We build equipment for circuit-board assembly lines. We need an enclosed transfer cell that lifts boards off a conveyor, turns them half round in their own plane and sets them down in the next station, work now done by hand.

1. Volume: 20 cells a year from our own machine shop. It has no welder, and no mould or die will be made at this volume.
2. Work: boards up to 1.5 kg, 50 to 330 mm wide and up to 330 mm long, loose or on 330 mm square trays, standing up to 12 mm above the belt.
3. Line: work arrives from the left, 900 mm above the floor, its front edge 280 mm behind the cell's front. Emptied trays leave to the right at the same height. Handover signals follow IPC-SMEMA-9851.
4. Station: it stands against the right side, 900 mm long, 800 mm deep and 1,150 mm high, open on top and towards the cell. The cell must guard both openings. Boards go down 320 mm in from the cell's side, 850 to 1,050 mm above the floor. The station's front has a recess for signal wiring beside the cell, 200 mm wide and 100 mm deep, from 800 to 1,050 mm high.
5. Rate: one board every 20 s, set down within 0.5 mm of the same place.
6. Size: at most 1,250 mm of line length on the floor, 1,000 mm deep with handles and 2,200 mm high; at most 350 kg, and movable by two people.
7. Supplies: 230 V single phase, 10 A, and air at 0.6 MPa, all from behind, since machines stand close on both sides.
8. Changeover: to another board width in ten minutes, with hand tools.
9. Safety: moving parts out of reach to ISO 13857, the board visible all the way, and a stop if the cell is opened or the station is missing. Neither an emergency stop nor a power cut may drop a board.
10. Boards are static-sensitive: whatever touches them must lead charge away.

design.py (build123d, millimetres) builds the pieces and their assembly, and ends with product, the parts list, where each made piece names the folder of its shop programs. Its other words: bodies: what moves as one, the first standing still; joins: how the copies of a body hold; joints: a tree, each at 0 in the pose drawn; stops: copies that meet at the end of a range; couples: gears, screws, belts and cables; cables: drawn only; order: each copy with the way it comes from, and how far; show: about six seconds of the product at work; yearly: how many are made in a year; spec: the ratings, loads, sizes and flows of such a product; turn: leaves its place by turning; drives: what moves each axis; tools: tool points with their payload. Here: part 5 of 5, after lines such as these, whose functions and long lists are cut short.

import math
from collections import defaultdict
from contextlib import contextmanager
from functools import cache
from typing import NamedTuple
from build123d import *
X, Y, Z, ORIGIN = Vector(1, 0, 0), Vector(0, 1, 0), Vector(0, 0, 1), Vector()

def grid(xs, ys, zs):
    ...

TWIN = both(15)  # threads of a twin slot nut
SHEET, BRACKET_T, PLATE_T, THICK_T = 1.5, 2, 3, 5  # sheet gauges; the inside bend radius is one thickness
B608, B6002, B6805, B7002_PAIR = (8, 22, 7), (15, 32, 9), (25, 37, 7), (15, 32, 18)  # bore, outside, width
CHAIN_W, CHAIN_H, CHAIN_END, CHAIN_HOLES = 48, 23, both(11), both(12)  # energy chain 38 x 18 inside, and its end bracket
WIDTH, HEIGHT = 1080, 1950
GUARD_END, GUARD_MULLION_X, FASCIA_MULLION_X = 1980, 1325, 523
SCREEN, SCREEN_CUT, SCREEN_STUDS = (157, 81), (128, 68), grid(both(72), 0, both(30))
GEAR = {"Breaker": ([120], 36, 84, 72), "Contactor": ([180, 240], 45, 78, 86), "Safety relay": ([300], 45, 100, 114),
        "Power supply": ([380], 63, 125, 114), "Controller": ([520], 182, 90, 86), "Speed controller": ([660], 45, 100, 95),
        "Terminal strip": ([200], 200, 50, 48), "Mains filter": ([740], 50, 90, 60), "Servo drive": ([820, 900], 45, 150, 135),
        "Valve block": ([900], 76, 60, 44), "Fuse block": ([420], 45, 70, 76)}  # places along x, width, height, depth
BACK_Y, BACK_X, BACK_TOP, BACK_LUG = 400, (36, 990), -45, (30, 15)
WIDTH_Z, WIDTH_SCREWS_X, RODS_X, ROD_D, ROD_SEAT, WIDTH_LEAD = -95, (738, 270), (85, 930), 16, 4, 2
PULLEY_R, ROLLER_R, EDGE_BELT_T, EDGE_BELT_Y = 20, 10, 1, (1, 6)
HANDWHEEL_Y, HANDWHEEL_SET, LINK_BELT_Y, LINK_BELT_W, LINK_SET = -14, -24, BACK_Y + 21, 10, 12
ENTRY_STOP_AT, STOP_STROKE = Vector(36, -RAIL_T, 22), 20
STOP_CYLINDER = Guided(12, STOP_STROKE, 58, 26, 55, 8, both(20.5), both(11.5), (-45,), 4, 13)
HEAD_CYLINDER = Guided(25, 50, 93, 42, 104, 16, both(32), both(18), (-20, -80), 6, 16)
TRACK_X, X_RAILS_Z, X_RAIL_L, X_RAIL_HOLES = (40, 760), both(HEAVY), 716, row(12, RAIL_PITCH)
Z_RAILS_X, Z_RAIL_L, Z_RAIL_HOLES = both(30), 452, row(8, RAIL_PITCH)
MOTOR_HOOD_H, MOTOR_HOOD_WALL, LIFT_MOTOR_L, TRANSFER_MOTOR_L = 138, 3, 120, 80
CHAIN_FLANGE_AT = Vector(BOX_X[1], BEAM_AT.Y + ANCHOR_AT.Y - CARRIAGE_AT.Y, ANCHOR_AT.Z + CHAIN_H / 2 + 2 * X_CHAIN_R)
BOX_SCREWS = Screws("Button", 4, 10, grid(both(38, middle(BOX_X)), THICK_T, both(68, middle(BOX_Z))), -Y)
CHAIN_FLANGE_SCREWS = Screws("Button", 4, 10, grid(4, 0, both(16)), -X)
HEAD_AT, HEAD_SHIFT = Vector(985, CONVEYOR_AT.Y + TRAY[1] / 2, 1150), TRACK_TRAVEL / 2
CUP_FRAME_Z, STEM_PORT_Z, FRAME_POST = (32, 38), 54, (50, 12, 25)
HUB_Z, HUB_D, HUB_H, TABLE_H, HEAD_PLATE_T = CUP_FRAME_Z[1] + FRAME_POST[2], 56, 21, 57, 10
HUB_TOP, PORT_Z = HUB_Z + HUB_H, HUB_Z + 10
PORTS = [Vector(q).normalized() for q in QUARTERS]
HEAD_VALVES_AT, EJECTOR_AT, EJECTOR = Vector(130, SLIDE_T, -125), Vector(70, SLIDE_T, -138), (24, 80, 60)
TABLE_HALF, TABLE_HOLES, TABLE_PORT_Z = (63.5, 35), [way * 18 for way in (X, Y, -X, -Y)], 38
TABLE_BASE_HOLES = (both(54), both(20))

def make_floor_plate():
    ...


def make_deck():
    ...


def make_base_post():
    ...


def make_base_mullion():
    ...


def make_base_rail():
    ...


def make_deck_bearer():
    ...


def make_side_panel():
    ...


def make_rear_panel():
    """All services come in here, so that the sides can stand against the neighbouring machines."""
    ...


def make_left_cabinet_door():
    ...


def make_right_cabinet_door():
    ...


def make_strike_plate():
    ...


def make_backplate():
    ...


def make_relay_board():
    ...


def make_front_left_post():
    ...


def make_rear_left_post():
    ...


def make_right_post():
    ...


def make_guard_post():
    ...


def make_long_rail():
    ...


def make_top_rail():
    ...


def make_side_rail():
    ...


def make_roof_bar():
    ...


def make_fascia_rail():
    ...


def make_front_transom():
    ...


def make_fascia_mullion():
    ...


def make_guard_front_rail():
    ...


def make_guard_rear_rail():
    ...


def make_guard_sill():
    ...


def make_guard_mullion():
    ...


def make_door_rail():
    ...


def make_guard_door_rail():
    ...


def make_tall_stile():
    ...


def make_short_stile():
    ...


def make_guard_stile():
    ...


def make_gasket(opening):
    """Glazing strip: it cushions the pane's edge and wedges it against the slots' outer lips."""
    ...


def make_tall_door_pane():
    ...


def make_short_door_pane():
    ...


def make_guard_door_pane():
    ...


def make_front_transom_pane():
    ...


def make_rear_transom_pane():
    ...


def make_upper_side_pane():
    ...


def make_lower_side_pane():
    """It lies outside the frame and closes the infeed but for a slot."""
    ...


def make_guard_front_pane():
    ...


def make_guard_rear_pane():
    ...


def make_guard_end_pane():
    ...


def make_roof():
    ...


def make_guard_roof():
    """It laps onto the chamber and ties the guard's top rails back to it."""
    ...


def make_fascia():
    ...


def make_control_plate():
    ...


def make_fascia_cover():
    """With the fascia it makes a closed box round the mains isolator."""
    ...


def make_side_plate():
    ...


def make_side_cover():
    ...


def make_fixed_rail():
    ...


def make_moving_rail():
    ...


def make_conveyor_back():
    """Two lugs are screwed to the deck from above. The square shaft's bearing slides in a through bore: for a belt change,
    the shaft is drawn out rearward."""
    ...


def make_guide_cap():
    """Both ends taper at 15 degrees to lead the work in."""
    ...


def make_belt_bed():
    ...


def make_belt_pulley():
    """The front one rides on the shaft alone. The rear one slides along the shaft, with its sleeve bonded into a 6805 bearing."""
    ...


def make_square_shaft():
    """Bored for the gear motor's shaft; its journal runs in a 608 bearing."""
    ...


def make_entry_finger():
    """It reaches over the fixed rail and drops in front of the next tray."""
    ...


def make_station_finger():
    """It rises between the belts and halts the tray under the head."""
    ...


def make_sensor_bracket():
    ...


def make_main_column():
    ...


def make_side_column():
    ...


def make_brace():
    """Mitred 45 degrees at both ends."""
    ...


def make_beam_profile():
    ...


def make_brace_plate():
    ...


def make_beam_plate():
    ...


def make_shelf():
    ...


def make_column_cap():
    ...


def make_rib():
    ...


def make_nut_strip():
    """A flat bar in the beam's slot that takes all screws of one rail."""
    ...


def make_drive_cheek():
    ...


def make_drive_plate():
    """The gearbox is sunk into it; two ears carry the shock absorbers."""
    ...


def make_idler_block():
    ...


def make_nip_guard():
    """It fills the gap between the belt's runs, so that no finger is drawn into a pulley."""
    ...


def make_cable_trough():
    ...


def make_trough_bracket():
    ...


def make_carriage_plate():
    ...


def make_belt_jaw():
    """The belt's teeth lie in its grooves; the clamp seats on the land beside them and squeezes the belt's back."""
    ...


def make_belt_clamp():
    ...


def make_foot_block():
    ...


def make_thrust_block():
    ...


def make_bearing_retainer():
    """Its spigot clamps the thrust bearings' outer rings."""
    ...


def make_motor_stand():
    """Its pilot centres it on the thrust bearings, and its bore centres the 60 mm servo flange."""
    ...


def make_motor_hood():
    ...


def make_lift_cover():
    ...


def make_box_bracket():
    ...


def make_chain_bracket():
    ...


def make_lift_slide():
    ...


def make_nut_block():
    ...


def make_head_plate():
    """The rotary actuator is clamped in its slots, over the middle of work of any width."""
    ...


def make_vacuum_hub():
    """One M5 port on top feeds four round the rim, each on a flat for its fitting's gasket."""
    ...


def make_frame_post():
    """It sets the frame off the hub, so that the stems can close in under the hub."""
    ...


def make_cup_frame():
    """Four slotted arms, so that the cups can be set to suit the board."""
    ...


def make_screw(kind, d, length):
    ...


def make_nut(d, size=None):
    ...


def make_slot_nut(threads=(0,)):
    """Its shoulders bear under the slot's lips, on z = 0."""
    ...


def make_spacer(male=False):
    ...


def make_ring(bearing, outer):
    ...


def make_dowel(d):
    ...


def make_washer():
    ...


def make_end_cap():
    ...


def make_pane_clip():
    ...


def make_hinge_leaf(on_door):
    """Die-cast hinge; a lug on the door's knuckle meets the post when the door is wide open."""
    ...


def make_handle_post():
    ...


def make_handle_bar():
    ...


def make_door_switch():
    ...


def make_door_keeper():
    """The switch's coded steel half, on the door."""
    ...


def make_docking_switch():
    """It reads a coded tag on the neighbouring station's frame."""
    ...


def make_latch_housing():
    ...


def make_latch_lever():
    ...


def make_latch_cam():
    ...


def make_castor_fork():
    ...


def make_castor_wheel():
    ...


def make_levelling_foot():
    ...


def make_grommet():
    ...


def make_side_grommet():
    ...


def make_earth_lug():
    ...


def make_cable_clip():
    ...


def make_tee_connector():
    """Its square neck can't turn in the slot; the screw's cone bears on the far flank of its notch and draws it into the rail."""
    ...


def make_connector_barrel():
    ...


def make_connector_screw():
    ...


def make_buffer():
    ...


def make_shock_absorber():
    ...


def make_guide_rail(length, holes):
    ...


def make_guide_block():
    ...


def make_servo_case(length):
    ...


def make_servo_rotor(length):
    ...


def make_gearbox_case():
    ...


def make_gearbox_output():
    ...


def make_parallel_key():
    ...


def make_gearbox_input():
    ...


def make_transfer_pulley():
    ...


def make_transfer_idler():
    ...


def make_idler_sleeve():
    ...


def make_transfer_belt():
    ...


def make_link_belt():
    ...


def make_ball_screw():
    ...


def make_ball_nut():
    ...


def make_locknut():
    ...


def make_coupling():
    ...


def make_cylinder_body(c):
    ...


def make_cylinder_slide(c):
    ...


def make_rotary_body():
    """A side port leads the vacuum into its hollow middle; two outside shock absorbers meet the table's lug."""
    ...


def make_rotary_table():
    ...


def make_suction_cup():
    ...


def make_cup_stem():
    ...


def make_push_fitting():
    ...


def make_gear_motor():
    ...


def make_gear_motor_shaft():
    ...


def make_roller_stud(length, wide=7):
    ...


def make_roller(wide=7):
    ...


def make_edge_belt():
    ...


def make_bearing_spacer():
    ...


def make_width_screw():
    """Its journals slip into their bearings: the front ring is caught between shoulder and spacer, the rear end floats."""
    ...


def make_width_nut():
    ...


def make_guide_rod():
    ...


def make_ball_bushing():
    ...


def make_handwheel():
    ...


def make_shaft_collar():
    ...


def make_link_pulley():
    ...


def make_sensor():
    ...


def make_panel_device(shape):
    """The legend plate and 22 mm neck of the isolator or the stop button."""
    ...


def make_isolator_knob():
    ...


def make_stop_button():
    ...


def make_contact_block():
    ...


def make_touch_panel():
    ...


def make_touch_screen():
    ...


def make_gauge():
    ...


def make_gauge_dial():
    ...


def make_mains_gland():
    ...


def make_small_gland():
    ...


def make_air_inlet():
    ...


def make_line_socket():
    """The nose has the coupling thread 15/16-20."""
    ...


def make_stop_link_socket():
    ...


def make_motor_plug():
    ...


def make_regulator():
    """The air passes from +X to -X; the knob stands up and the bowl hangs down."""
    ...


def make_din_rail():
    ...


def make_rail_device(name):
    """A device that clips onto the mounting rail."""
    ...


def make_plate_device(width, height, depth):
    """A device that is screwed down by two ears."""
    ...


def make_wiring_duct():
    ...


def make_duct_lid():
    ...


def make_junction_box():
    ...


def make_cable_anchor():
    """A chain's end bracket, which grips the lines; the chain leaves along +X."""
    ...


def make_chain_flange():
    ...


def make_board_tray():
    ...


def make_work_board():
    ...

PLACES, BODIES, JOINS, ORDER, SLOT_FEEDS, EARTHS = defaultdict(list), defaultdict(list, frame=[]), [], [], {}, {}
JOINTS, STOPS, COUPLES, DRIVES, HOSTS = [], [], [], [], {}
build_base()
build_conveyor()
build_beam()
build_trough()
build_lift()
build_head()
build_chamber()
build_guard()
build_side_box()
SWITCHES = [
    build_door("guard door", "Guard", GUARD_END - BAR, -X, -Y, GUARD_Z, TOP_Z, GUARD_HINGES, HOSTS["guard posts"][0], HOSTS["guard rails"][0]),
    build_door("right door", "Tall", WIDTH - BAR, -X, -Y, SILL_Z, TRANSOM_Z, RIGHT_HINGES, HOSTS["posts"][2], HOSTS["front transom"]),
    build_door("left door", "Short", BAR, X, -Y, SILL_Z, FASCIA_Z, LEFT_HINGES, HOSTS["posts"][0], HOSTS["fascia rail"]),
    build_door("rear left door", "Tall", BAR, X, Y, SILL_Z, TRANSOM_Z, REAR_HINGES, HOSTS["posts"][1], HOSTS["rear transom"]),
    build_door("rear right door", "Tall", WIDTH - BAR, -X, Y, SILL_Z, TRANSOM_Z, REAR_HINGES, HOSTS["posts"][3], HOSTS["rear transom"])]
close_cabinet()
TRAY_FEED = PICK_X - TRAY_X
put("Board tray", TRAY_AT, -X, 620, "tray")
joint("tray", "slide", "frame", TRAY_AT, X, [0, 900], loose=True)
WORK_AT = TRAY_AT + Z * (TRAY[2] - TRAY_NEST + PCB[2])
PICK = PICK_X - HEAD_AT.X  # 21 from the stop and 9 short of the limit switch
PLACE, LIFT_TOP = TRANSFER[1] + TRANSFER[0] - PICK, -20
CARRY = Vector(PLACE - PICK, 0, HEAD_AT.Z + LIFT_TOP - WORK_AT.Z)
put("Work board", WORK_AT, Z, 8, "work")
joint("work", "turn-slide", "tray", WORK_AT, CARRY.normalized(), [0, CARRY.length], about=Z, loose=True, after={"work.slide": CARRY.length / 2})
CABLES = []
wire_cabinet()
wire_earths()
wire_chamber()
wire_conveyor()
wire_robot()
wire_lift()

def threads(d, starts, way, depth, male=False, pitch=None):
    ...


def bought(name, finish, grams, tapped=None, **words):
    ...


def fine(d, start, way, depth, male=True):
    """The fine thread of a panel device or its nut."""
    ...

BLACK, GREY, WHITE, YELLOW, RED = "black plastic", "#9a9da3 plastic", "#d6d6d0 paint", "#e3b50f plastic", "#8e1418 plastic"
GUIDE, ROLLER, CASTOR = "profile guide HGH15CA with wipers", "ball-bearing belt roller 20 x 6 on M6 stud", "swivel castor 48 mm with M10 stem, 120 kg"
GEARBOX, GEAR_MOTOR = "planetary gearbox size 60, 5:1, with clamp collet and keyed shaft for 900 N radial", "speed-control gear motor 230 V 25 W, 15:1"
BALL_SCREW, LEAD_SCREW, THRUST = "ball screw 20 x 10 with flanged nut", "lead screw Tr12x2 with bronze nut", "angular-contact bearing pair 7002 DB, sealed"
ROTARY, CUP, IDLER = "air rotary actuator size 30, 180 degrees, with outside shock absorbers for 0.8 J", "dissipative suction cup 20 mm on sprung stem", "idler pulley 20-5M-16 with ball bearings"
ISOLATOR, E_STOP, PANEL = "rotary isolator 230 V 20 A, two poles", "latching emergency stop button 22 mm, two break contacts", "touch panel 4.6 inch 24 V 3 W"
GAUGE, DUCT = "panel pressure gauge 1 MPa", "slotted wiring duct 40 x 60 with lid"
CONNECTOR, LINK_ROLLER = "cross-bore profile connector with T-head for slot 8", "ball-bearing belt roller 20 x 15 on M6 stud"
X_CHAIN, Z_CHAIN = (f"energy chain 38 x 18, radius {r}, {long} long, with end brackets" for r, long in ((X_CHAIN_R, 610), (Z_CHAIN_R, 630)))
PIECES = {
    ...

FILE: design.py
    "Rotary body": bought(ROTARY, "aluminium", 1050, threads(6, grid(*TABLE_BASE_HOLES, TABLE_H), -Z, 13)),
    "Rotary table": bought(ROTARY, "aluminium", 240, threads(5, TABLE_HOLES, Z, 10)),
    "Suction cup": bought(CUP, "black rubber", 2),
    "Cup stem": bought(CUP, "nickel", 24, fine(10, Z * CUP_FRAME_Z[0], Z, 14)),
    "Swivel fitting": bought("rotary push-in fitting M5 with gasket, 4 mm hose", "nickel", 8, threads(5, ORIGIN, -Z, 4, True)),
    "Push fitting": bought("push-in fitting M5 with gasket and vacuum saver, which shuts an open cup off, 4 mm hose", "nickel", 4, threads(5, ORIGIN, -Z, 4, True)),
    "Gear motor": bought(GEAR_MOTOR, "#4b4a58 paint", 2100),
    "Gear motor shaft": bought(GEAR_MOTOR, "steel", 50),
    "Roller stud": bought(ROLLER, "steel", 7, threads(6, ORIGIN, -Z, 10, True)),
    "Tension stud": bought(ROLLER, "steel", 9, threads(6, ORIGIN, -Z, 21, True)),
    "Link stud": bought(LINK_ROLLER, "steel", 13, threads(6, ORIGIN, -Z, 21, True)),
    "Link idler": bought(LINK_ROLLER, "steel", 28),
    "Bearing spacer": bought("spacer sleeve 8 x 12 x 7", "steel", 3),
    "Roller": bought(ROLLER, "steel", 12),
    "Edge belt": bought("dissipative endless flat belt 5 x 1", "#22332c rubber", 14, material="rubber"),
    "Width screw": bought(LEAD_SCREW, "steel", 340),
    "Width nut": bought(LEAD_SCREW, "bronze", 120),
    "Guide rod": bought("hardened ground shaft 16 x 408, ends tapped M8", "chrome", 630,
                        threads(8, Z * -ROD_SEAT, Z, 20) + threads(8, Z * (BACK_Y + ROD_SEAT), -Z, 20)),
    "Ball bushing": bought("flanged linear ball bushing 16 x 28 x 70", "steel", 200),
    "Handwheel": bought("disc handwheel 84, bore 8", BLACK, 120, threads(4, Vector(13, 0, HANDWHEEL_SET), -X, 9)),
    "Shaft collar": bought("flanged shaft collar, bore 8", "blackened steel", 90, threads(4, Vector(13, 0, HANDWHEEL_SET), -X, 9)),
    "Link pulley": bought("timing pulley 20-5M-10, bore 8", "aluminium", 35, threads(4, Vector(13, 0, LINK_SET), -X, 9)),
    "Link belt": bought("toothed belt 1040-5M, 10 wide", "black rubber", 40, material="rubber"),
    "Proximity switch": bought("inductive proximity switch M12, 24 V, 4 mm on all metals", "nickel", 18, fine(12, ORIGIN, Z, 12)),
    "Tray sensor": bought("diffuse optical sensor M12, 24 V", BLACK, 16, fine(12, ORIGIN, Z, 12)),
    "Door switch": bought("two-channel door safety switch 24 V with 50 N magnetic catch", BLACK, 70),
    "Door keeper": bought("coded steel keeper plate 50 x 20", "zinc steel", 32),
    "Docking switch": bought("two-channel coded safety switch 24 V", YELLOW, 45),
    "Isolator": bought(ISOLATOR, YELLOW, 45, fine(22, ORIGIN, -Z, 11)),
    "Isolator knob": bought(ISOLATOR, RED, 25),
    "Isolator contacts": bought(ISOLATOR, GREY, 90),
    "Emergency stop": bought(E_STOP, YELLOW, 20, fine(22, ORIGIN, -Z, 11)),
    "Stop button": bought(E_STOP, RED, 18),
    "Emergency stop contacts": bought(E_STOP, GREY, 40),
    "Touch panel": bought(PANEL, "#b9babd paint", 230, threads(4, [s - Y * PLATE_T for s in SCREEN_STUDS], Y, 10, True)),
    "Touch screen": bought(PANEL, "#c4fbe4 plastic", 20),
    "Gauge": bought(GAUGE, "#2c2e38 plastic", 70, fine(20, ORIGIN, -Z, 20)),
    "Gauge dial": bought(GAUGE, "white plastic", 3),
    "Mains gland": bought("cable gland M20 with strain relief", GREY, 12, fine(20, ORIGIN, -Z, 10)),
    "Line socket": bought("14-pin line socket AMP CPC 206043-1, IPC-SMEMA-9851", BLACK, 20),
    "Stop link socket": bought("8-pin panel socket M12, 24 V", "nickel", 15, fine(12, ORIGIN, -Z, 18)),
    "Air inlet": bought("bulkhead push-in union M20, 8 mm hose", "nickel", 40, fine(20, ORIGIN, -Z, 20)),
    "Regulator": bought("filter regulator 0.5 MPa with wall bracket", GREY, 380),
    "Mounting rail": bought("top-hat rail 35 x 7.5", "zinc steel", 200),
    "Wiring duct": bought(DUCT, GREY, 330),
    "Duct lid": bought(DUCT, GREY, 110),
    "Breaker": bought("circuit breaker 230 V C10, two poles", "white plastic", 220),
    "Contactor": bought("contactor 230 V 12 A with mirror contact, coil 24 V", GREY, 360),
    "Safety relay": bought("two-channel safety relay 24 V with monitored reset, contactor feedback and delayed contacts", YELLOW, 250),
    "Power supply": bought("power supply 230 V to 24 V 10 A", "aluminium", 900),
    "Controller": bought("programmable controller 24 V, 36 inputs, 24 outputs, two pulse axes", "#34363c plastic", 700),
    "Speed controller": bought("motor speed controller 230 V 25 W", GREY, 250),
    "Terminal strip": bought("terminal strip 230 V 24 A with earth blocks", GREY, 300),
    "Fuse block": bought("fuse terminals: 24 V 4 A and 2 A, 230 V 1 A", GREY, 90),
    "Mains filter": bought("mains filter 230 V 10 A", "zinc steel", 400),
    "Servo drive": bought("servo drive 230 V 400 W, 8.4 A peak, with stop and limit inputs and brake output", "#34363c plastic", 1000),
    "Valve block": bought("valve manifold 24 V: soft-start dump valve and two 5/2 valves", GREY, 420),
    "Head valves": bought("valve manifold 24 V: two 5/2 valves and pilot check", GREY, 300),
    "Vacuum ejector": bought("vacuum ejector 24 V with latching supply valve, blow-off valve and vacuum sensor", GREY, 130),
    "Junction box": bought("terminal box 100 x 160 x 80 with keyed connectors and hose unions", "#8f939c paint", 650,
                           threads(4, [s - Y * THICK_T for s in BOX_SCREWS.seats], -Y, 9)
                           + threads(4, [CHAIN_FLANGE_AT + Z * s.Z for s in CHAIN_FLANGE_SCREWS.seats], -X, 8)),
    "Cable anchor": bought(X_CHAIN, BLACK, 25, threads(4, grid(0, CHAIN_HOLES, 0), Z, 7.5)),
    "Chain flange": bought(X_CHAIN, BLACK, 16),
    "Lift chain end": bought(Z_CHAIN, BLACK, 25, threads(4, grid(0, CHAIN_HOLES, 0), Z, 7.5)),
    "Board tray": bought("dissipative board tray 330 x 330", "#2b2c30 plastic", 380, prop=True),
    "Work board": bought("circuit board 250 x 200, the work", "#1f6b45 plastic", 150, prop=True),
}


def placed(piece, shape):
    return [place * shape for place in PLACES[piece]]


if __name__ == "__main__":
    assembly = Compound(children=[
        *placed("Floor plate", make_floor_plate()),  # Floor plate
        *placed("Base post", make_base_post()),  # Base post
        *placed("Base mullion", make_base_mullion()),  # Base mullion
        *placed("Strike plate", make_strike_plate()),  # Strike plate
        *placed("Backplate", make_backplate()),  # Backplate
        *placed("Relay board", make_relay_board()),  # Relay board
        *placed("Deck bearer", make_deck_bearer()),  # Deck bearer
        *placed("Base rail", make_base_rail()),  # Base rail
        *placed("Deck", make_deck()),  # Deck
        *placed("Fixed rail", make_fixed_rail()),  # Fixed rail
        *placed("Belt pulley", make_belt_pulley()),  # Belt pulley
        *placed("Belt bed", make_belt_bed()),  # Belt bed
        *placed("Guide cap", make_guide_cap()),  # Guide cap
        *placed("Entry finger", make_entry_finger()),  # Entry finger
        *placed("Station finger", make_station_finger()),  # Station finger
        *placed("Sensor bracket", make_sensor_bracket()),  # Sensor bracket
        *placed("Moving rail", make_moving_rail()),  # Moving rail
        *placed("Square shaft", make_square_shaft()),  # Square shaft
        *placed("Conveyor back", make_conveyor_back()),  # Conveyor back
        *placed("Main column", make_main_column()),  # Main column
        *placed("Side column", make_side_column()),  # Side column
        *placed("Brace plate", make_brace_plate()),  # Brace plate
        *placed("Brace", make_brace()),  # Brace
        *placed("Beam plate", make_beam_plate()),  # Beam plate
        *placed("Shelf", make_shelf()),  # Shelf
        *placed("Column cap", make_column_cap()),  # Column cap
        *placed("Rib", make_rib()),  # Rib
        *placed("Beam profile", make_beam_profile()),  # Beam profile
        *placed("Nut strip", make_nut_strip()),  # Nut strip
        *placed("Nip guard", make_nip_guard()),  # Nip guard
        *placed("Drive cheek", make_drive_cheek()),  # Drive cheek
        *placed("Drive plate", make_drive_plate()),  # Drive plate
        *placed("Idler block", make_idler_block()),  # Idler block
        *placed("Cable trough", make_cable_trough()),  # Cable trough
        *placed("Trough bracket", make_trough_bracket()),  # Trough bracket
        *placed("Belt jaw", make_belt_jaw()),  # Belt jaw
        *placed("Belt clamp", make_belt_clamp()),  # Belt clamp
        *placed("Carriage plate", make_carriage_plate()),  # Carriage plate
        *placed("Foot block", make_foot_block()),  # Foot block
        *placed("Lift slide", make_lift_slide()),  # Lift slide
        *placed("Nut block", make_nut_block()),  # Nut block
        *placed("Thrust block", make_thrust_block()),  # Thrust block
        *placed("Bearing retainer", make_bearing_retainer()),  # Bearing retainer
        *placed("Motor stand", make_motor_stand()),  # Motor stand
        *placed("Motor hood", make_motor_hood()),  # Motor hood
        *placed("Lift cover", make_lift_cover()),  # Lift cover
        *placed("Box bracket", make_box_bracket()),  # Box bracket
        *placed("Chain bracket", make_chain_bracket()),  # Chain bracket
        *placed("Head plate", make_head_plate()),  # Head plate
        *placed("Vacuum hub", make_vacuum_hub()),  # Vacuum hub
        *placed("Frame post", make_frame_post()),  # Frame post
        *placed("Cup frame", make_cup_frame()),  # Cup frame
        *placed("Long rail", make_long_rail()),  # Long rail
        *placed("Side rail", make_side_rail()),  # Side rail
        *placed("Front left post", make_front_left_post()),  # Front left post
        *placed("Rear left post", make_rear_left_post()),  # Rear left post
        *placed("Right post", make_right_post()),  # Right post
        *placed("Lower side pane", make_lower_side_pane()),  # Lower side pane
        *placed("Upper side pane", make_upper_side_pane()),  # Upper side pane
        *placed("Fascia mullion", make_fascia_mullion()),  # Fascia mullion
        *placed("Fascia rail", make_fascia_rail()),  # Fascia rail
        *placed("Front transom", make_front_transom()),  # Front transom
        *placed("Fascia", make_fascia()),  # Fascia
        *placed("Control plate", make_control_plate()),  # Control plate
        *placed("Fascia cover", make_fascia_cover()),  # Fascia cover
        *placed("Front transom pane", make_front_transom_pane()),  # Front transom pane
        *placed("Rear transom pane", make_rear_transom_pane()),  # Rear transom pane
        *placed("Roof bar", make_roof_bar()),  # Roof bar
        *placed("Top rail", make_top_rail()),  # Top rail
        *placed("Guard front rail", make_guard_front_rail()),  # Guard front rail
        *placed("Guard rear rail", make_guard_rear_rail()),  # Guard rear rail
        *placed("Guard sill", make_guard_sill()),  # Guard sill
        *placed("Guard front pane", make_guard_front_pane()),  # Guard front pane
        *placed("Guard rear pane", make_guard_rear_pane()),  # Guard rear pane
        *placed("Guard mullion", make_guard_mullion()),  # Guard mullion
        *placed("Guard post", make_guard_post()),  # Guard post
        *placed("Guard end pane", make_guard_end_pane()),  # Guard end pane
        *placed("Roof", make_roof()),  # Roof
        *placed("Guard roof", make_guard_roof()),  # Guard roof
        *placed("Side plate", make_side_plate()),  # Side plate
        *placed("Side cover", make_side_cover()),  # Side cover
        *placed("Guard stile", make_guard_stile()),  # Guard stile
        *placed("Guard door pane", make_guard_door_pane()),  # Guard door pane
        *placed("Guard door rail", make_guard_door_rail()),  # Guard door rail
        *placed("Tall stile", make_tall_stile()),  # Tall stile
        *placed("Tall door pane", make_tall_door_pane()),  # Tall door pane
        *placed("Door rail", make_door_rail()),  # Door rail
        *placed("Short stile", make_short_stile()),  # Short stile
        *placed("Short door pane", make_short_door_pane()),  # Short door pane
        *placed("Left cabinet door", make_left_cabinet_door()),  # Left cabinet door
        *placed("Right cabinet door", make_right_cabinet_door()),  # Right cabinet door
        *placed("Side panel", make_side_panel()),  # Side panel
        *placed("Rear panel", make_rear_panel()),  # Rear panel
        *placed("Earth lug", make_earth_lug()),  # Earth lug
        *placed("Castor fork", make_castor_fork()),  # Castor fork
        *placed("Castor wheel", make_castor_wheel()),  # Castor wheel
        *placed("Foot nut", make_nut(12, (18, 10.8))),  # Foot nut
        *placed("Levelling foot", make_levelling_foot()),  # Levelling foot
        *placed("Twin slot nut", make_slot_nut(TWIN)),  # Twin slot nut
        *placed("Mounting rail", make_din_rail()),  # Mounting rail
        *placed("Wiring duct", make_wiring_duct()),  # Wiring duct
        *placed("Mains filter", make_plate_device(*GEAR["Mains filter"][1:])),  # Mains filter
        *placed("Servo drive", make_plate_device(*GEAR["Servo drive"][1:])),  # Servo drive
        *placed("Valve block", make_plate_device(*GEAR["Valve block"][1:])),  # Valve block
        *placed("Breaker", make_rail_device("Breaker")),  # Breaker
        *placed("Contactor", make_rail_device("Contactor")),  # Contactor
        *placed("Safety relay", make_rail_device("Safety relay")),  # Safety relay
        *placed("Power supply", make_rail_device("Power supply")),  # Power supply
        *placed("Controller", make_rail_device("Controller")),  # Controller
        *placed("Speed controller", make_rail_device("Speed controller")),  # Speed controller
        *placed("Terminal strip", make_rail_device("Terminal strip")),  # Terminal strip
        *placed("Fuse block", make_rail_device("Fuse block")),  # Fuse block
        *placed("Stud spacer", make_spacer(male=True)),  # Stud spacer
        *placed("Duct lid", make_duct_lid()),  # Duct lid
        *placed("Slot nut", make_slot_nut()),  # Slot nut
        *placed("Grommet", make_grommet()),  # Grommet
        *placed("Bearing 6805 outer", make_ring(B6805, outer=True)),  # Bearing 6805 outer
        *placed("Bearing 6805 inner", make_ring(B6805, outer=False)),  # Bearing 6805 inner
        *placed("Roller stud", make_roller_stud(10)),  # Roller stud
        *placed("Roller", make_roller()),  # Roller
        *placed("Tension stud", make_roller_stud(21)),  # Tension stud
        *placed("Nut M6", make_nut(6)),  # Nut M6
        *placed("Edge belt", make_edge_belt()),  # Edge belt
        *placed("Gear motor", make_gear_motor()),  # Gear motor
        *placed("Gear motor shaft", make_gear_motor_shaft()),  # Gear motor shaft
        *placed("Stop cylinder", make_cylinder_body(STOP_CYLINDER)),  # Stop cylinder
        *placed("Stop slide", make_cylinder_slide(STOP_CYLINDER)),  # Stop slide
        *placed("Tray sensor", make_sensor()),  # Tray sensor
        *placed("Nut M12", make_nut(12)),  # Nut M12
        *placed("Bearing 608 outer", make_ring(B608, outer=True)),  # Bearing 608 outer
        *placed("Bearing 608 inner", make_ring(B608, outer=False)),  # Bearing 608 inner
        *placed("Guide rod", make_guide_rod()),  # Guide rod
        *placed("Ball bushing", make_ball_bushing()),  # Ball bushing
        *placed("Width screw", make_width_screw()),  # Width screw
        *placed("Width nut", make_width_nut()),  # Width nut
        *placed("Handwheel", make_handwheel()),  # Handwheel
        *placed("Link pulley", make_link_pulley()),  # Link pulley
        *placed("Shaft collar", make_shaft_collar()),  # Shaft collar
        *placed("Link belt", make_link_belt()),  # Link belt
        *placed("Link stud", make_roller_stud(21, 16)),  # Link stud
        *placed("Link idler", make_roller(16)),  # Link idler
        *placed("Bearing spacer", make_bearing_spacer()),  # Bearing spacer
        *placed("Transfer rail", make_guide_rail(X_RAIL_L, X_RAIL_HOLES)),  # Transfer rail
        *placed("Guide block", make_guide_block()),  # Guide block
        *placed("Proximity switch", make_sensor()),  # Proximity switch
        *placed("Gearbox case", make_gearbox_case()),  # Gearbox case
        *placed("Gearbox output", make_gearbox_output()),  # Gearbox output
        *placed("Gearbox input", make_gearbox_input()),  # Gearbox input
        *placed("Transfer motor", make_servo_case(TRANSFER_MOTOR_L)),  # Transfer motor
        *placed("Transfer rotor", make_servo_rotor(TRANSFER_MOTOR_L)),  # Transfer rotor
        *placed("Transfer pulley", make_transfer_pulley()),  # Transfer pulley
        *placed("Parallel key", make_parallel_key()),  # Parallel key
        *placed("Jack nut", make_nut(10, (16, 8.4))),  # Jack nut
        *placed("Idler sleeve", make_idler_sleeve()),  # Idler sleeve
        *placed("Transfer idler", make_transfer_idler()),  # Transfer idler
        *placed("Buffer", make_buffer()),  # Buffer
        *placed("Shock absorber", make_shock_absorber()),  # Shock absorber
        *placed("Transfer belt", make_transfer_belt()),  # Transfer belt
        *placed("Nut M4", make_nut(4)),  # Nut M4
        *placed("Cable anchor", make_cable_anchor()),  # Cable anchor
        *placed("Chain flange", make_chain_flange()),  # Chain flange
        *placed("Lift chain end", make_cable_anchor()),  # Lift chain end
        *placed("Lift rail", make_guide_rail(Z_RAIL_L, Z_RAIL_HOLES)),  # Lift rail
        *placed("Bearing 6002 outer", make_ring(B6002, outer=True)),  # Bearing 6002 outer
        *placed("Bearing 6002 inner", make_ring(B6002, outer=False)),  # Bearing 6002 inner
        *placed("Ball screw", make_ball_screw()),  # Ball screw
        *placed("Ball nut", make_ball_nut()),  # Ball nut
        *placed("Thrust bearing outer", make_ring(B7002_PAIR, outer=True)),  # Thrust bearing outer
        *placed("Thrust bearing inner", make_ring(B7002_PAIR, outer=False)),  # Thrust bearing inner
        *placed("Locknut", make_locknut()),  # Locknut
        *placed("Coupling", make_coupling()),  # Coupling
        *placed("Lift motor", make_servo_case(LIFT_MOTOR_L)),  # Lift motor
        *placed("Lift rotor", make_servo_rotor(LIFT_MOTOR_L)),  # Lift rotor
        *placed("Motor plug", make_motor_plug()),  # Motor plug
        *placed("Junction box", make_junction_box()),  # Junction box
        *placed("Head valves", make_plate_device(*GEAR["Valve block"][1:])),  # Head valves
        *placed("Vacuum ejector", make_plate_device(*EJECTOR)),  # Vacuum ejector
        *placed("Head cylinder", make_cylinder_body(HEAD_CYLINDER)),  # Head cylinder
        *placed("Head slide", make_cylinder_slide(HEAD_CYLINDER)),  # Head slide
        *placed("Rotary body", make_rotary_body()),  # Rotary body
        *placed("Rotary table", make_rotary_table()),  # Rotary table
        *placed("Swivel fitting", make_push_fitting()),  # Swivel fitting
        *placed("Push fitting", make_push_fitting()),  # Push fitting
        *placed("Cup stem", make_cup_stem()),  # Cup stem
        *placed("Suction cup", make_suction_cup()),  # Suction cup
        *placed("Nut M10", make_nut(10)),  # Nut M10
        *placed("Touch panel", make_touch_panel()),  # Touch panel
        *placed("Touch screen", make_touch_screen()),  # Touch screen
        *placed("Isolator", make_panel_device("square")),  # Isolator
        *placed("Isolator knob", make_isolator_knob()),  # Isolator knob
        *placed("Nut M22", make_nut(22)),  # Nut M22
        *placed("Isolator contacts", make_contact_block()),  # Isolator contacts
        *placed("Emergency stop", make_panel_device("round")),  # Emergency stop
        *placed("Stop button", make_stop_button()),  # Stop button
        *placed("Emergency stop contacts", make_contact_block()),  # Emergency stop contacts
        *placed("Pane clip", make_pane_clip()),  # Pane clip
        *placed("Upper side gasket", make_gasket("Upper side")),  # Upper side gasket
        *placed("Front transom gasket", make_gasket("Front transom")),  # Front transom gasket
        *placed("Rear transom gasket", make_gasket("Rear transom")),  # Rear transom gasket
        *placed("Tee connector", make_tee_connector()),  # Tee connector
        *placed("Connector barrel", make_connector_barrel()),  # Connector barrel
        *placed("Connector screw", make_connector_screw()),  # Connector screw
        *placed("Guard front gasket", make_gasket("Guard front")),  # Guard front gasket
        *placed("Guard rear gasket", make_gasket("Guard rear")),  # Guard rear gasket
        *placed("Guard end gasket", make_gasket("Guard end")),  # Guard end gasket
        *placed("End cap", make_end_cap()),  # End cap
        *placed("Spacer", make_spacer()),  # Spacer
        *placed("Side grommet", make_side_grommet()),  # Side grommet
        *placed("Door switch", make_door_switch()),  # Door switch
        *placed("Docking switch", make_docking_switch()),  # Docking switch
        *placed("Guard door gasket", make_gasket("Guard door")),  # Guard door gasket
        *placed("Door keeper", make_door_keeper()),  # Door keeper
        *placed("Handle bar", make_handle_bar()),  # Handle bar
        *placed("Handle post", make_handle_post()),  # Handle post
        *placed("Hinge frame leaf", make_hinge_leaf(on_door=False)),  # Hinge frame leaf
        *placed("Hinge door leaf", make_hinge_leaf(on_door=True)),  # Hinge door leaf
        *placed("Tall door gasket", make_gasket("Tall door")),  # Tall door gasket
        *placed("Short door gasket", make_gasket("Short door")),  # Short door gasket
        *placed("Cable clip", make_cable_clip()),  # Cable clip
        *placed("Latch housing", make_latch_housing()),  # Latch housing
        *placed("Latch lever", make_latch_lever()),  # Latch lever
        *placed("Latch cam", make_latch_cam()),  # Latch cam
        *placed("Gauge", make_gauge()),  # Gauge
        *placed("Gauge dial", make_gauge_dial()),  # Gauge dial
        *placed("Nut M20", make_nut(20)),  # Nut M20
        *placed("Line socket", make_line_socket()),  # Line socket
        *placed("Mains gland", make_mains_gland()),  # Mains gland
        *placed("Air inlet", make_air_inlet()),  # Air inlet
        *placed("Stop link socket", make_stop_link_socket()),  # Stop link socket
        *placed("Cover gland", make_small_gland()),  # Cover gland
        *placed("Gland nut", make_nut(12, (18, 6))),  # Gland nut
        *placed("Regulator", make_regulator()),  # Regulator
        *placed("Board tray", make_board_tray()),  # Board tray
        *placed("Work board", make_work_board()),  # Work board
        *placed("Dowel 6x16", make_dowel(6)),  # Dowel 6x16
        *placed("Dowel 8x20", make_dowel(8)),  # Dowel 8x20
        *placed("Washer M6", make_washer()),  # Washer M6
        *placed("Nut M3", make_nut(3)),  # Nut M3
        *placed("Button screw M3x8", make_screw("Button", 3, 8)),  # Button screw M3x8
        *placed("Button screw M3x10", make_screw("Button", 3, 10)),  # Button screw M3x10
        *placed("Button screw M4x6", make_screw("Button", 4, 6)),  # Button screw M4x6
        *placed("Button screw M4x8", make_screw("Button", 4, 8)),  # Button screw M4x8
        *placed("Button screw M4x10", make_screw("Button", 4, 10)),  # Button screw M4x10
        *placed("Button screw M4x16", make_screw("Button", 4, 16)),  # Button screw M4x16
        *placed("Button screw M4x20", make_screw("Button", 4, 20)),  # Button screw M4x20
        *placed("Button screw M6x10", make_screw("Button", 6, 10)),  # Button screw M6x10
        *placed("Button screw M6x12", make_screw("Button", 6, 12)),  # Button screw M6x12
        *placed("Button screw M6x14", make_screw("Button", 6, 14)),  # Button screw M6x14
        *placed("Button screw M6x25", make_screw("Button", 6, 25)),  # Button screw M6x25
        *placed("Button screw M8x20", make_screw("Button", 8, 20)),  # Button screw M8x20
        *placed("Cap screw M4x12", make_screw("Cap", 4, 12)),  # Cap screw M4x12
        *placed("Cap screw M4x16", make_screw("Cap", 4, 16)),  # Cap screw M4x16
        *placed("Cap screw M4x20", make_screw("Cap", 4, 20)),  # Cap screw M4x20
        *placed("Cap screw M4x35", make_screw("Cap", 4, 35)),  # Cap screw M4x35
        *placed("Cap screw M5x12", make_screw("Cap", 5, 12)),  # Cap screw M5x12
        *placed("Cap screw M5x20", make_screw("Cap", 5, 20)),  # Cap screw M5x20
        *placed("Cap screw M5x30", make_screw("Cap", 5, 30)),  # Cap screw M5x30
        *placed("Cap screw M5x60", make_screw("Cap", 5, 60)),  # Cap screw M5x60
        *placed("Cap screw M6x16", make_screw("Cap", 6, 16)),  # Cap screw M6x16
        *placed("Cap screw M6x20", make_screw("Cap", 6, 20)),  # Cap screw M6x20
        *placed("Cap screw M6x25", make_screw("Cap", 6, 25)),  # Cap screw M6x25
        *placed("Cap screw M6x55", make_screw("Cap", 6, 55)),  # Cap screw M6x55
        *placed("Cap screw M6x65", make_screw("Cap", 6, 65)),  # Cap screw M6x65
        *placed("Cap screw M8x25", make_screw("Cap", 8, 25)),  # Cap screw M8x25
        *placed("Cap screw M8x30", make_screw("Cap", 8, 30)),  # Cap screw M8x30
        *placed("Cap screw M8x40", make_screw("Cap", 8, 40)),  # Cap screw M8x40
        *placed("Flat screw M3x12", make_screw("Flat", 3, 12)),  # Flat screw M3x12
        *placed("Flat screw M4x12", make_screw("Flat", 4, 12)),  # Flat screw M4x12
        *placed("Flat screw M6x12", make_screw("Flat", 6, 12)),  # Flat screw M6x12
        *placed("Flat screw M6x20", make_screw("Flat", 6, 20)),  # Flat screw M6x20
        *placed("Flat screw M8x25", make_screw("Flat", 8, 25)),  # Flat screw M8x25
        *placed("Flat screw M8x30", make_screw("Flat", 8, 30)),  # Flat screw M8x30
        *placed("Set screw M4x8", make_screw("Set", 4, 8)),  # Set screw M4x8
        *placed("Set screw M5x10", make_screw("Set", 5, 10)),  # Set screw M5x10
        *placed("Set screw M10x50", make_screw("Set", 10, 50)),  # Set screw M10x50
    ])

AT_TRAY = {"transfer": PICK, "lift": HEAD_CYLINDER.stroke + WORK_AT.Z - HEAD_AT.Z, "head": -HEAD_CYLINDER.stroke, "work.slide": 0}
RAISED = {"lift": LIFT_TOP, "head": 0}
product = {
    "name": "Circuit-board transfer cell with turning head",
    "yearly": 20,
    "pieces": PIECES,
    "bodies": BODIES,
    "joins": JOINS,
    "joints": JOINTS,
    "stops": STOPS,
    "couples": COUPLES,
    "drives": DRIVES,
    "tools": [{"on": "Cup frame-1", "at": HEAD_AT, "payload_kg": 1.5}],
    # 230 V, 6.5 A: cord, gland, terminal strip, breaker C10, isolator, filter; from there to the power supply, and
    #   through two contactors in series to both servo drives and, by a 1 A fuse, the speed controller.
    # Earth: a wire each from the terminal strip to backplate, floor, deck, fascia and its cover, cabinet doors and panels; the frames
    #   by their toothed slot nuts, the motors by their cables.
    # 24 V, 10 A from the power supply: by a 4 A fuse to controller, touch panel, valves, sensors and side box;
    #   by a 2 A fuse to the safety relay, and through its contacts to contactors, dump valve and the backplate's relay board.
    # Air, 0.5 MPa: inlet, regulator, gauge, valve block; a pair of 4 mm hoses to each stop; one hose behind the dump valve to the
    #   head valves (cylinder and turn), one ahead of it to the ejector. The ejector's own valves switch the vacuum and blow the board off.
    # Transfer motor (1.5 A, 4.5 A peak) and its encoder: first servo drive, two cables up the side column.
    #   With a board the controller keeps it to 300 mm/s; the drive's stop ramp is set to 6.4 m/s2.
    # Lift motor (2.8 A, 8.4 A peak), its brake and its encoder: second servo drive, two cables by energy chain, junction box and motor plug;
    #   that drive's brake output releases the brake (0.4 A) through the backplate's relay board, once the motor has torque.
    # Gear motor (0.25 A): speed controller, started by the controller through the same board; one cable through the left grommet.
    # Limit switches: their drives' limit inputs. The lift's belt-level switch is a lower limit too, and only the beam's switch
    #   over the neighbouring station bridges it.
    # Home switches, tray sensors, touch panel, line sockets, side box: controller, one cable each.
    # The side box's two dry contacts signal the handover to the neighbouring station: two pairs to the right line socket.
    # Lift switches, head valves and ejector: by the junction box and one multicore cable.
    # The cylinders' reed switches: controller; their leads run with their hoses and aren't drawn
    # Emergency stop, door switches, docking switch and the neighbour's stop link: safety relay. The drives halt; 0.2 s later they lose
    #   power, the brake sets and the motion air vents; the vacuum stays. The relay tells the controller, which clears its outputs.
    #   It closes again only when the touch panel's reset key is pressed and let go with both contactors open; a start must follow.
    "cables": CABLES,
    "order": [{**s, "steps": [t for t in s["steps"] if t["put"]]} if "steps" in s else s for s in ORDER if s.get("put") != []],
    "show": [
        {"move": {"station stop": STOP_STROKE, **RAISED}, "seconds": 0.2},
        {"move": {"transfer": PICK, "tray": TRAY_FEED, "conveyor": round(math.degrees(TRAY_FEED / PULLEY_R))}, "seconds": 2.4},
        {"move": {**AT_TRAY, "entry stop": -STOP_STROKE}, "seconds": 0.8},
        {"move": {"transfer": PLACE, **RAISED, "turn": 180, "work.slide": CARRY.length, "work.turn": 180}, "seconds": 1.9},
        {"move": AT_TRAY, "seconds": 1.9},
        {"move": {**RAISED, "station stop": 0}, "seconds": 0.8}],
    "spec": {"size": [GUARD_END, None, HEIGHT], "grams": 280000,
             "volts": 230, "watts": 1500,
             "flows": [{"of": "air", "bar": 0.6, "bore": 2, "in": HEAD_AT + Z * (HUB_TOP + 10),  # the cups' vacuum: 0.6 bar below ambient
                        "out": HEAD_AT + Z * PORT_Z + PORTS[0] * (HUB_D / 2 + 10)}]},
}
